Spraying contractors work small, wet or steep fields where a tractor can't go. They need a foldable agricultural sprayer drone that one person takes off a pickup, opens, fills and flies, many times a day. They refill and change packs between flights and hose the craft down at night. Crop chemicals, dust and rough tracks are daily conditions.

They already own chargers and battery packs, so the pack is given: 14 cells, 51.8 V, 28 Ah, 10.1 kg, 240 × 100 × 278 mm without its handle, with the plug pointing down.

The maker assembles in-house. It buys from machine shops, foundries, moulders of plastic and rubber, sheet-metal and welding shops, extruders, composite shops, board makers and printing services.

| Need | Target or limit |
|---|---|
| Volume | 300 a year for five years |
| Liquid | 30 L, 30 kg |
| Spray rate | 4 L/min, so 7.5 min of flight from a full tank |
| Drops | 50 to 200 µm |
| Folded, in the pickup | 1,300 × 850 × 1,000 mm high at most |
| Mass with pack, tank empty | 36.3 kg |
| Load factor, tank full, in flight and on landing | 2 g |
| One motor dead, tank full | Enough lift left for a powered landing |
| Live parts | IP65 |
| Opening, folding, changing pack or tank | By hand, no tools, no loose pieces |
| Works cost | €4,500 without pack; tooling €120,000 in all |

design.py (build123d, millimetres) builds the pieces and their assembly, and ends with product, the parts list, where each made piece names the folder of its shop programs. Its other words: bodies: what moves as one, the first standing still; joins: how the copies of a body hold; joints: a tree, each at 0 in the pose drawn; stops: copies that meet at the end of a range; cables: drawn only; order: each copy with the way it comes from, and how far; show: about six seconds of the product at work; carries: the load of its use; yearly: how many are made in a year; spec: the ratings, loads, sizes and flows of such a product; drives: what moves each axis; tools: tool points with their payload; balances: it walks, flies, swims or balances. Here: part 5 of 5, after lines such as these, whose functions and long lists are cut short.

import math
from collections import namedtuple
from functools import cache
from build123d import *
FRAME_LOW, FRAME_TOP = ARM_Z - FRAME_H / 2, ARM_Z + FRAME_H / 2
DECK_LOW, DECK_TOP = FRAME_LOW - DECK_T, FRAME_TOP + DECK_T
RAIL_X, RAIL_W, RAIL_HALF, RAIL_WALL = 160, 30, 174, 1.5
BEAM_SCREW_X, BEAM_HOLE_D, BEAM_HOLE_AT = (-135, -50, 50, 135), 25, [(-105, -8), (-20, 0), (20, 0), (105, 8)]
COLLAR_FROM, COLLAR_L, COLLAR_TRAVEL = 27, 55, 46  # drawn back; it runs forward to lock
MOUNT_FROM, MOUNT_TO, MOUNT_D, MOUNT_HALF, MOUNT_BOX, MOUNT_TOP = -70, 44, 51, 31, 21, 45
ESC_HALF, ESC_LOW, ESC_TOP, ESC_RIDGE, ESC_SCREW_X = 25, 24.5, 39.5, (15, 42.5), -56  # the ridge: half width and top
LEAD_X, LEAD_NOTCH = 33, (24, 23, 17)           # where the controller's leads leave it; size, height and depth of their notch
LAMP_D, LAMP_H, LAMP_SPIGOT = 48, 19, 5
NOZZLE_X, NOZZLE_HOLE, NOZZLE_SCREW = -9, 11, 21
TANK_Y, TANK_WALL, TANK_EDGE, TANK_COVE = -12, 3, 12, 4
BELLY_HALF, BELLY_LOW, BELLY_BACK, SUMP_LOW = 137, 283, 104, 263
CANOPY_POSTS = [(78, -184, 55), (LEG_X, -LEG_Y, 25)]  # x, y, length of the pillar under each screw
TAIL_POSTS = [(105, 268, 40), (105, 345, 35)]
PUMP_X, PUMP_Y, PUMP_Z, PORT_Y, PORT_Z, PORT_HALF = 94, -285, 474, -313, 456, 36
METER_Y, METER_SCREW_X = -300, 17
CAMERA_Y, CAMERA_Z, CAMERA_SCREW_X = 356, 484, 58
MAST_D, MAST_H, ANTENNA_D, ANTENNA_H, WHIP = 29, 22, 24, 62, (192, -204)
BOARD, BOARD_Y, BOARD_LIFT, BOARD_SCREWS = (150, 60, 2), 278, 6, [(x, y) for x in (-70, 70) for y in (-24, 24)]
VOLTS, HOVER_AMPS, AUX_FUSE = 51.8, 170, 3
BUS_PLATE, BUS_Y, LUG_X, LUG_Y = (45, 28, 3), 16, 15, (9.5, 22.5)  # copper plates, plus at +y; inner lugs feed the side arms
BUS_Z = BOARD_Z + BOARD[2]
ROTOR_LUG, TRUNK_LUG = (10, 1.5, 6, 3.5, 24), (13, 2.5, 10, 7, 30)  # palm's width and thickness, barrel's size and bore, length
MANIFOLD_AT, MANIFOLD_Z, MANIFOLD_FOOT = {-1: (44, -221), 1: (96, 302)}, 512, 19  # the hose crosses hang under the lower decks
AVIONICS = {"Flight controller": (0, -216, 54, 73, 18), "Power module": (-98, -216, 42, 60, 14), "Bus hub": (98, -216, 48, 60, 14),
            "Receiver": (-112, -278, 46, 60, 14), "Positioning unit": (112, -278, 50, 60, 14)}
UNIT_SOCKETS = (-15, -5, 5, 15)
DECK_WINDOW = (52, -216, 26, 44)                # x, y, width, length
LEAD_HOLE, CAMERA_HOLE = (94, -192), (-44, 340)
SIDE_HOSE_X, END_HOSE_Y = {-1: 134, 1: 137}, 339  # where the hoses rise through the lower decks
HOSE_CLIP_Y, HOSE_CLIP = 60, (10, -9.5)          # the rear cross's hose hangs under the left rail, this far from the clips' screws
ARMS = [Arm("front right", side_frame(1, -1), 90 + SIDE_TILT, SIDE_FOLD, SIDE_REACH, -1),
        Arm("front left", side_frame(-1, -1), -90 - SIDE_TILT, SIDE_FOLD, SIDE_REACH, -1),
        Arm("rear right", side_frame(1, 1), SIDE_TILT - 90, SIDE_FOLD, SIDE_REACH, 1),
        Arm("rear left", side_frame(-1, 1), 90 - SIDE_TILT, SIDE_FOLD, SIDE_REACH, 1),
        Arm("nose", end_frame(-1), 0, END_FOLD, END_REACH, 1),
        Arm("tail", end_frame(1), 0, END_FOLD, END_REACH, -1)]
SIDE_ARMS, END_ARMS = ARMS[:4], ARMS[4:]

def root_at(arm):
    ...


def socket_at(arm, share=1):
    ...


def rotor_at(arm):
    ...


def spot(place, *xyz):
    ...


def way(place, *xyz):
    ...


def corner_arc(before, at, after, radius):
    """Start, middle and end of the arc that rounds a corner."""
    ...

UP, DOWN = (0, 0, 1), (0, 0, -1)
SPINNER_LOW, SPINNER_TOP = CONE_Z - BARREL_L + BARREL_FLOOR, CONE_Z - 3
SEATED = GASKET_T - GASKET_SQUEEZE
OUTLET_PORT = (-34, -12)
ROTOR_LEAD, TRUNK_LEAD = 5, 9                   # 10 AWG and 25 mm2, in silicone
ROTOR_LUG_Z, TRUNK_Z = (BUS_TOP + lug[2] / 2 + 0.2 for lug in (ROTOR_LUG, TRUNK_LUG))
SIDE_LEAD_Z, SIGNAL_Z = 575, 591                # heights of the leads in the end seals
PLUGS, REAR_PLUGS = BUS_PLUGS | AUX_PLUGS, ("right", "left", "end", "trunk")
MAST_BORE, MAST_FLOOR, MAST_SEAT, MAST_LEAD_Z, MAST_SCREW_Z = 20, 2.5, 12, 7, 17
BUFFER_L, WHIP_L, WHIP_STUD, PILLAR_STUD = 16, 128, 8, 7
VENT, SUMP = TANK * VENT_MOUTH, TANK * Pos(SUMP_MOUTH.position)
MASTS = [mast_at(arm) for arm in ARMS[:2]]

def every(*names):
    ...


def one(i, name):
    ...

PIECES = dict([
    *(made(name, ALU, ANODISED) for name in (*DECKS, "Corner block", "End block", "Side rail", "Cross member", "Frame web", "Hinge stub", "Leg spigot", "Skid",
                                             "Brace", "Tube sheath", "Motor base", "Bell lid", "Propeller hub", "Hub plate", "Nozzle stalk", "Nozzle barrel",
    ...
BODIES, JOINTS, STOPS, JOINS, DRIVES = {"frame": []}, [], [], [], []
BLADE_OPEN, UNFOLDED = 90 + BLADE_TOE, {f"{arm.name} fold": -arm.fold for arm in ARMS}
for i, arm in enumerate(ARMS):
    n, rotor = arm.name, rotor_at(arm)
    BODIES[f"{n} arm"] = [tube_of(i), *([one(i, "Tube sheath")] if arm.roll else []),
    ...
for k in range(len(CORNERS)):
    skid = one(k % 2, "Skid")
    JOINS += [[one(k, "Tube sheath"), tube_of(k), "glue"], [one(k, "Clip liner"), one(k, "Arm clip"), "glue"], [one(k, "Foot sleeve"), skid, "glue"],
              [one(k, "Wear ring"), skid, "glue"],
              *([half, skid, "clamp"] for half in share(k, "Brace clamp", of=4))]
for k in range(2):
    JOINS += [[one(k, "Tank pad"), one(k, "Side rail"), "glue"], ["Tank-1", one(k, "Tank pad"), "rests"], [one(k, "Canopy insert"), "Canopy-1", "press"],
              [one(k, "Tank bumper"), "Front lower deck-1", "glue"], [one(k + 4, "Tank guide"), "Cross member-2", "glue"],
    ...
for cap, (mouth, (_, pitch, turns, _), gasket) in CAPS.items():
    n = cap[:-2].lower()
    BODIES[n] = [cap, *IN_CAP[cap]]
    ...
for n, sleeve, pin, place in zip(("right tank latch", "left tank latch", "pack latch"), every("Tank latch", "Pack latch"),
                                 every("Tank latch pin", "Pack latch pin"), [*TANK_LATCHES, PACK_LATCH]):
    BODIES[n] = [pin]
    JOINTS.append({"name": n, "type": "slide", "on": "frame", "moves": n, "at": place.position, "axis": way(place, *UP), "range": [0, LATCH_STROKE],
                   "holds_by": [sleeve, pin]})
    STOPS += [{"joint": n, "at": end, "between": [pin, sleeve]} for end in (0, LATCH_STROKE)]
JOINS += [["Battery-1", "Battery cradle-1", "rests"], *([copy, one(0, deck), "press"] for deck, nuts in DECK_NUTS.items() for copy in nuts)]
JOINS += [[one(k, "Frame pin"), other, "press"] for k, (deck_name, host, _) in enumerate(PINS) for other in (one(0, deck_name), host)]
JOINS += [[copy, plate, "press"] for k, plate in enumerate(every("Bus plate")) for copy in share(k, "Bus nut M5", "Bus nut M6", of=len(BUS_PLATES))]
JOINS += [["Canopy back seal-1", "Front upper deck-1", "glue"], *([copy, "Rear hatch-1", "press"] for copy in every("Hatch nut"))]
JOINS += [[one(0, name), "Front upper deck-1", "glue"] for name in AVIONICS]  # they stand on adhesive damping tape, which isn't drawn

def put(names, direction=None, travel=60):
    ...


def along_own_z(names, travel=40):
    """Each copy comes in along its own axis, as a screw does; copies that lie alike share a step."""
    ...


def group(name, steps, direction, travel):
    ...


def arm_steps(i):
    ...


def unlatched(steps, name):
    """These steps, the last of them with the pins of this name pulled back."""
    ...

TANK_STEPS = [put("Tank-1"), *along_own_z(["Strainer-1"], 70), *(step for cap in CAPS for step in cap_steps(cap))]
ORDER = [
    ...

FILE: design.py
    *(put(one(i, "Hinge root"), way(arm.frame, 1, 0, 0), 40) for i, arm in enumerate(ARMS)), *along_own_z(every("Root screw"), 20),
    put(every("Pump saddle", "Flow meter"), DOWN, 20), put(every("Saddle screw", "Meter screw"), DOWN, 90), put(every("Pump"), DOWN),
    put(every("Pump screw"), DOWN, 40), put(every("Camera"), DOWN, 20), put(every("Camera screw"), DOWN, 20),
    put(every("Tank pad"), UP, 30), *unlatched(group("tank", TANK_STEPS, UP, 480), "Tank latch pin"),
    # The arms are hung, and their leads bolted on and plugged in, while covers, hatches and battery are still off.
    *(step for i in (4, 5, 2, 3, 0, 1) for step in arm_steps(i)),
    *({"put": every("Trunk lug")[k::2], "path": [[0, 0, 10], [0, -pole * BUS_Y, 0], [0, 0, 50]]} for k, pole in enumerate((1, -1))),
    put(every("Rotor lug"), UP), put(every("Lug screw"), UP), put(every("Feed pin"), UP), put(every("Hatch gasket"), UP, 30),
    put(every("Hatch spacer"), UP, 30), put("Front hatch-1", UP, 30),
    *group("rear hatch", [put("Rear hatch-1"), put(every("Hatch nut"), DOWN, 10)], UP, 30), put(every("Hatch screw"), UP, 20),
    put(every(*AVIONICS, *(f"Pillar {post[2]}" for post in CANOPY_POSTS + TAIL_POSTS), "Battery socket"), UP, 40),
    put(every("Battery socket screw"), UP, 70), put(every("Canopy seal"), (0, -1, 0), 20), put("Canopy back seal-1", UP), put("Tail cover-1", UP, 130),
    *group("canopy", [put("Canopy-1"), put(every("Canopy insert"), DOWN, 15)], UP, 150), put(every("Cover screw"), UP, 30),
    put(every("Canopy screw"), DOWN, 75), put(every("Pack latch", "Pack latch pin"), (0, 1, 0), 30),
    *unlatched([put("Battery-1", UP, 340)], "Pack latch pin")]

# Supply and signals
#   51.8 V; 170 A in loaded hover, 720 A at most for 10 s: pack with its fuse -> anti-spark socket -> two feed pins -> rear bus plates
#   -> two 25 mm2 leads in the right rail (85 A, 360 A at most) -> front bus plates. Every joint after the socket is bolted.
#   Each pair of plates feeds three speed controllers by 10 AWG pairs on M5 lugs (28 A; 120 A for 10 s warms a lead by 28 K).
#   Each speed controller drives its motor through three 6 mm pins (51 A, 120 A at most), and feeds and commands its lamp (12 V) and nozzle motor (1.2 A).
#   51.8 V behind 3 A fuses on the front board: both pumps (1.2 A each) and the power module.
#   5 V and 12 V, 40 W: power module -> flight controller -> receiver, positioning unit, flow meter, bus hub -> cameras.
#   CAN: flight controller -> bus hub -> front board -> left rail -> rear board, and from each board to its three speed controllers.
#   Each board ends the bus with 120 ohms; the bought units' own terminators are off.
#   PWM: flight controller -> each pump's driver, on a lead of its own. It holds the dose by the flow meter; without pulses a pump stands still.
#   Signal leads end in sealed, keyed plugs. Each arm's leads and hose share a braided sleeve. Plugs and sleeves aren't drawn
#   There is no stop button: the radio disarms drives and pumps, and pulling the pack isolates the craft.
# Liquid: sump -> outlet -> flow meter -> right pump -> front cross -> three front nozzles; left pump -> rear cross -> three rear nozzles.
#   All its joints lie under the frame; the hoses pass the bays unbroken, outside the power cases.
#   The usual dose is 4 L a minute in all, at which a disc takes 0.034 N m at 16,000 rpm; with more flow it turns slower.
# A rotor lifts 115 N at 2,660 rpm and 4.9 N m in loaded hover, and 260 N at 4,000 rpm and 11 N m.
RED_LEAD, BLACK_LEAD, HOSE = "red rubber", "black rubber", "clear"
LANES = {"plus": (ROTOR_LEAD, RED_LEAD, -3.2, 3.5), "minus": (ROTOR_LEAD, BLACK_LEAD, 3.2, 3.5), "bus": (3, BLACK_LEAD, 3.5, 10),
         "hose": (6, HOSE, -3, 10)}  # size, colour, place in the hinge
POLES = {"plus": 1, "minus": -1}
SLACK = [(70, 0), *((102 + 32 * k, 16 * (-1) ** k) for k in range(8)), (358, 0), (370, 0)]  # waves in the tube give and take the 36 that a fold draws
UNIT_Z, CAMERA_LEAD_Z, PUMP_LEAD_Z = DECK_TOP + MAST_LEAD_Z, 569, 574
LEFT_WAY, RIGHT_WAY = BEAM_HOLE_AT[0][0], BEAM_HOLE_AT[-1][0]


def stretch(body, corners, d):
    """A cable's points along straights between corners, with bends of a little over three diameters."""
    corners = [Vector(c) for c in corners]
    points = [[body, corners[0], (corners[1] - corners[0]).normalized()]]
    for before, at, after in zip(corners, corners[1:], corners[2:]):
        start, _, end = corner_arc(before, at, after, 3.3 * d)
        points += [[body, start, (at - before).normalized()], [body, end, (after - at).normalized()]]
    return points + [[body, corners[-1], (corners[-1] - corners[-2]).normalized()]]


def cable(d, finish, *corners, body="frame", place=Location()):
    return {"d": d, "finish": finish, "through": stretch(body, [spot(place, *c) for c in corners], d)}


def from_plug(sy, name, reach):
    """Corners of the way from a board's socket, through the case's seal, to a turn this far from the middle."""
    x, _, inward = PLUGS[name]
    y = sy * (BOARD_Y - inward)
    return [(x, sy * BOARD_Y, BUS_Z), (x - math.copysign(1, x), y, SIGNAL_Z), (math.copysign(reach, x), y, SIGNAL_Z)]


def from_cross(sy, x, y, z):
    """Corners of a hose's way from a port of the cross, and up through the grommet at x, y."""
    centre, turn = Vector(*MANIFOLD_AT[sy], MANIFOLD_Z), Vector(x, y, MANIFOLD_Z)
    return [centre + (turn - centre).normalized() * (14 if x == centre.X else 18), turn, (x, y, z)]


def to_side_arm(root, sx, sy, lane):
    entry = spot(root, -108, *LANES[lane][2:])
    if lane == "hose":
        return [*from_cross(sy, sx * SIDE_HOSE_X[sy], MANIFOLD_AT[sy][1], entry.Z), *([entry] if sy > 0 else [])]
    if lane == "bus":
        return [*from_plug(sy, "right" if sx > 0 else "left", 136), spot(root, -96, *LANES[lane][2:])]
    y, end = sy * BOARD_Y + POLES[lane] * LUG_Y[0], LUG_X + ROTOR_LUG[-1]
    return [(sx * end, y, ROTOR_LUG_Z), (sx * (end + 7), y, ROTOR_LUG_Z), (sx * (end + 30), y, SIDE_LEAD_Z),
            (sx * (121 + 5 * sy * POLES[lane]), y, SIDE_LEAD_Z), entry]


def to_end_arm(root, sy, lane, across):
    if lane == "hose":
        entry = spot(root, -93, across, 8)
        return [*from_cross(sy, MANIFOLD_AT[sy][0], sy * END_HOSE_Y, entry.Z - 2), entry]
    if lane == "bus":
        entry = spot(root, -86, across, 6)
        return [*from_plug(sy, "end", RIGHT_WAY), (RIGHT_WAY, entry.Y, SIGNAL_Z - 4), entry]
    y, near = sy * BOARD_Y + POLES[lane] * LUG_Y[1], POLES[lane] == sy
    x, entry = LEFT_WAY - (0 if near else 6), spot(root, -97 if near else -88, across, LANES[lane][3])
    return [(-LUG_X - ROTOR_LUG[-1], y, ROTOR_LUG_Z), (x, y, ROTOR_LUG_Z), (x, entry.Y, ROTOR_LUG_Z), entry]


def arm_cable(arm, lane):
    """From a bus plate, the board or the hose cross, through block, hinge and tube, to the speed controller or the nozzle."""
    d, finish, y, z = LANES[lane]
    root, socket, rotor = root_at(arm), socket_at(arm), rotor_at(arm)
    sx, sy = math.copysign(1, root.position.X), math.copysign(1, root.position.Y)
    if arm.name == "tail" and lane not in POLES:
        y = -y
    first = to_side_arm(root, sx, sy, lane) if arm.roll else to_end_arm(root, sy, lane, y)
    if lane == "hose":
        last = [(-50, -1.8, 10), (NOZZLE_X, -1.8, 10), (NOZZLE_X, -1.8, -100), (NOZZLE_X, 0, -140), (NOZZLE_X, 0, SPINNER_TOP + 9)]
    else:
        across, height = (3.5, 14) if lane == "bus" else (-8.5 * POLES[lane], 5)
        last = [(-50, across, height), (LEAD_X, across, height), (LEAD_X, across, ESC_LOW)]
    bundle = [spot(socket, -6, y, z), spot(socket, 40, y, z), *(spot(socket, x, y + wave, z - 6.5) for x, wave in SLACK)]
    return {"d": d, "finish": finish, "through": [*stretch("frame", [*first, spot(root, -12, y, z)], d), *stretch(f"{arm.name} arm", bundle, LANES["hose"][0]),
                                                  *stretch(f"{arm.name} arm", [spot(rotor, *p) for p in last], d)]}


def rotor_unit_cables(arm):
    on = {"body": f"{arm.name} arm", "place": rotor_at(arm)}
    return [cable(3, BLACK_LEAD, (LEAD_X, 0, ESC_LOW), (LEAD_X, 0, 8), (NOZZLE_X, 3.2, -12), (NOZZLE_X, 3.2, -100), (NOZZLE_X, 5, -140),
                  (NOZZLE_X, 5, SPINNER_TOP), **on),
            cable(2, BLACK_LEAD, (LEAD_X, -3.5, ESC_LOW), (LEAD_X, -3.5, 17), (MOUNT_TO - LAMP_SPIGOT, -3.5, 14), **on)]


def through_rail(sx, z):
    """Corners of the way from the rear bay to the front bay."""
    return [(sx * 132, 172, z), (sx * RAIL_X, 124, z), (sx * RAIL_X, -124, z), (sx * 128, -176, z)]


def trunk(lane, z):
    """One of the two leads between the bus plates; it passes under the side arms' leads."""
    def half(sy):
        y, x = sy * BOARD_Y + POLES[lane] * LUG_Y[1], {1: 131.5, -1: 122}[sy] + 5 * sy * POLES[lane]
        return [(LUG_X + TRUNK_LUG[-1], y, TRUNK_Z), (x, y, TRUNK_Z), (x, sy * 210, TRUNK_Z - 3 * POLES[lane])]

    return cable(TRUNK_LEAD, LANES[lane][1], *half(1), *through_rail(1, z), *half(-1)[::-1])


def socket_of(name, k, sx=0):
    """Mouth of a unit's k-th socket from the nose; sx names the flight controller's side."""
    x, y, _, length, _ = AVIONICS[name]
    return x + (sx or -math.copysign(1, x)) * (length / 2 + 2), y + UNIT_SOCKETS[k], UNIT_Z


def up_to(mouth, z, d=3):
    """Corners of the way from a height in the bay, up through a window of the deck, to a socket."""
    x = mouth[0] + math.copysign(3.4 * d, math.copysign(DECK_WINDOW[0], mouth[0]) - mouth[0])
    return [(x, mouth[1], z), (x, *mouth[1:]), mouth]


def up_from_pumps(sx, dx, dy, z0, z1):
    """Corners of the way through a grommet that three leads share."""
    return [(sx * LEAD_HOLE[0] + dx, LEAD_HOLE[1] + dy, z) for z in (z0, z1)]


def camera_lead(sy):
    x, y = CAMERA_HOLE
    return [(-20, sy * (CAMERA_Y - 2), CAMERA_Z + 6), (-20, sy * (CAMERA_Y - 2), 503), (x, sy * y, 526), (x, sy * y, CAMERA_LEAD_Z),
            (LEFT_WAY, sy * y, CAMERA_LEAD_Z), (LEFT_WAY, sy * 262, CAMERA_LEAD_Z)]


def to_cross(sx, *corners):
    """A pump's hose to its cross, at the front for the right pump and at the rear for the left one."""
    x, y = MANIFOLD_AT[-sx]
    return cable(6, HOSE, (sx * (PUMP_X + PORT_HALF), PORT_Y, PORT_Z), (sx * 151, PORT_Y, PORT_Z), (sx * 151, -268, PORT_Z), *corners,
                 (x, corners[-1][1], MANIFOLD_Z), (x, y + sx * 14, MANIFOLD_Z))


def antenna_lead(start, *plan):
    return cable(2.5, BLACK_LEAD, start, *((x, y, UNIT_Z + sum(lift)) for x, y, *lift in plan))


MAST_X, MAST_Y = MASTS[0].position.X - 6, MASTS[0].position.Y
UNIT_OUT, PUMP_BACK, CONTROLLER = AVIONICS["Receiver"][3] / 2 - AVIONICS["Receiver"][0], PUMP_Y + 69, "Flight controller"
HOSE_RUN_X, HOSE_RUN_Z = HOSE_CLIP[0] - RAIL_X, FRAME_LOW + HOSE_CLIP[1]
CABLES = [
    *(arm_cable(arm, lane) for arm in ARMS for lane in LANES), *(lead for arm in ARMS for lead in rotor_unit_cables(arm)),
    trunk("plus", 573), trunk("minus", 583),
    cable(3, BLACK_LEAD, *from_plug(1, "trunk", 126), *through_rail(-1, 587), *from_plug(-1, "trunk", 126)[::-1]),
    cable(3, BLACK_LEAD, *from_plug(-1, "hub", 100), (100, socket_of("Bus hub", 0)[1], SIGNAL_Z - 7), *up_to(socket_of("Bus hub", 0), SIGNAL_Z - 7)),
    cable(4, RED_LEAD, *from_plug(-1, "module", 100), (-100, socket_of("Power module", 0)[1], SIGNAL_Z - 9),
          *up_to(socket_of("Power module", 0), SIGNAL_Z - 9, 4)),
    # each pump's supply, and its command
    *(cable(4, BLACK_LEAD, (sx * PUMP_X, PUMP_BACK, PUMP_Z), *up_from_pumps(sx, 0, -1.8, PUMP_Z, SIGNAL_Z), *from_plug(-1, name, 106)[::-1])
      for sx, name in ((1, "right pump"), (-1, "left pump"))),
    *(cable(3, BLACK_LEAD, (sx * PUMP_X + 1.6, PUMP_BACK, PUMP_Z - 8), *up_from_pumps(sx, 1.6, 1.5, PUMP_Z - 8, PUMP_LEAD_Z),
            *up_to(socket_of(CONTROLLER, 3, sx), PUMP_LEAD_Z)) for sx in (1, -1)),
    cable(3, BLACK_LEAD, (-11, METER_Y + 20, 500), (-40, METER_Y + 20, 500), (-40, LEAD_HOLE[1] + 14, 500),  # flow meter
          *up_from_pumps(-1, -1.6, 1.5, 520, PUMP_LEAD_Z + 5), *up_to(socket_of(CONTROLLER, 2, -1), PUMP_LEAD_Z + 5)),
    *(cable(3, BLACK_LEAD, socket_of(name, 1), socket_of(CONTROLLER, 1, sx)) for sx, name in ((1, "Bus hub"), (-1, "Power module"))),
    *(cable(3, BLACK_LEAD, start, (sx * 50, *start[1:]), (sx * 50, *end[1:]), end)
      for sx, name in ((1, "Positioning unit"), (-1, "Receiver")) for start, end in [(socket_of(name, 3), socket_of(CONTROLLER, 0, sx))]),
    cable(3, BLACK_LEAD, *camera_lead(-1)[:-1], (LEFT_WAY, socket_of("Bus hub", 2)[1], CAMERA_LEAD_Z), *up_to(socket_of("Bus hub", 2), CAMERA_LEAD_Z)),
    cable(3, BLACK_LEAD, *camera_lead(1), (-126, 246, CAMERA_LEAD_Z - 4), *through_rail(-1, 575), (-110, -182, 575), (30, -182, 584),
          *up_to(socket_of("Bus hub", 3), 584)),
    antenna_lead((MAST_X + 5, MAST_Y, DECK_TOP + MAST_SEAT), (MAST_X, MAST_Y), (154, MAST_Y), (154, -268), (UNIT_OUT, -268)),
    antenna_lead((-MAST_X - 5, MAST_Y, DECK_TOP + MAST_SEAT), (-MAST_X, MAST_Y), (-157, MAST_Y), (-157, -325), (154, -325), (154, -288), (UNIT_OUT, -288)),
    antenna_lead((-WHIP[0], WHIP[1], DECK_LOW + WHIP_STUD), (-WHIP[0], WHIP[1], 1), (-152, WHIP[1]), (-152, -268), (-UNIT_OUT, -268)),
    antenna_lead((*WHIP, DECK_LOW + WHIP_STUD), (*WHIP, 1), (148, WHIP[1]), (148, -250, 3), (148, -320, 3), (-152, -320), (-152, -288), (-UNIT_OUT, -288)),
    cable(10, HOSE, spot(SUMP, 0, OUTLET_PORT[0], OUTLET_PORT[1] - SEATED), (0, -210, SUMP.position.Z + OUTLET_PORT[1] - SEATED), (0, -210, PORT_Z),
          (0, METER_Y + 40, PORT_Z)),
    *(cable(10, HOSE, (sx * 24, PORT_Y, PORT_Z), (sx * (PUMP_X - PORT_HALF), PORT_Y, PORT_Z)) for sx in (1, -1)),
    to_cross(1, (122, -180, MANIFOLD_Z)),
    to_cross(-1, (-136, -222, 480), (-136, -176, 526), (HOSE_RUN_X, -140, HOSE_RUN_Z), (HOSE_RUN_X, 140, HOSE_RUN_Z), (-136, 170, HOSE_RUN_Z), (-136, 264, 530))]

SHOW = [{"move": {f"{arm.name} fold": -arm.fold for arm in ARMS[:2] + END_ARMS}, "seconds": 1.2},
        {"move": {f"{arm.name} fold": -arm.fold for arm in ARMS[2:4]}, "seconds": 1},
        {"move": {key: value for arm in ARMS for key, value in ((f"{arm.name} lock.slide", COLLAR_TRAVEL), (f"{arm.name} lock.turn", 720),
                                                                 (f"{arm.name} blade a", -BLADE_OPEN), (f"{arm.name} blade b", BLADE_OPEN))}, "seconds": 1.2},
        {"move": {key: value for arm in ARMS for key, value in ((f"{arm.name} rotor", arm.hand * 1440), (f"{arm.name} disc", -2160))}, "seconds": 3,
         "steady": True}]

product = {
    "name": "Folding six-rotor crop sprayer, 30 litres",
    "yearly": 300,
    "pieces": PIECES, "bodies": BODIES, "joins": JOINS, "joints": JOINTS, "stops": STOPS, "drives": DRIVES, "cables": CABLES, "order": ORDER, "show": SHOW,
    "balances": True,
    "tools": [{"on": "Tank-1", "at": [0, TANK_Y, 505], "payload_kg": 30}],
    "carries": [{"on": ["Tank-1"], "newtons": 295}],
    "spec": {"grams": 36300, "size": [760, 1145, 905], "volts": VOLTS, "watts": round(VOLTS * HOVER_AMPS), "run_hours": 0.125,
             "ip": 65,  # of the two power cases and the bought units, which hold all that is live; the bays round them drain
             "loads": [{"in": "Tank-1", "bar": 0.1}],  # the tank is vented: its own head of liquid at 2 g
             "flows": [{"of": "water", "bar": 0.1, "in": [0, TANK_Y, BELLY_LOW], "out": list(spot(SUMP, 0, OUTLET_PORT[0] + 4, OUTLET_PORT[1] - SEATED)),
                        "bore": 7}]},
}
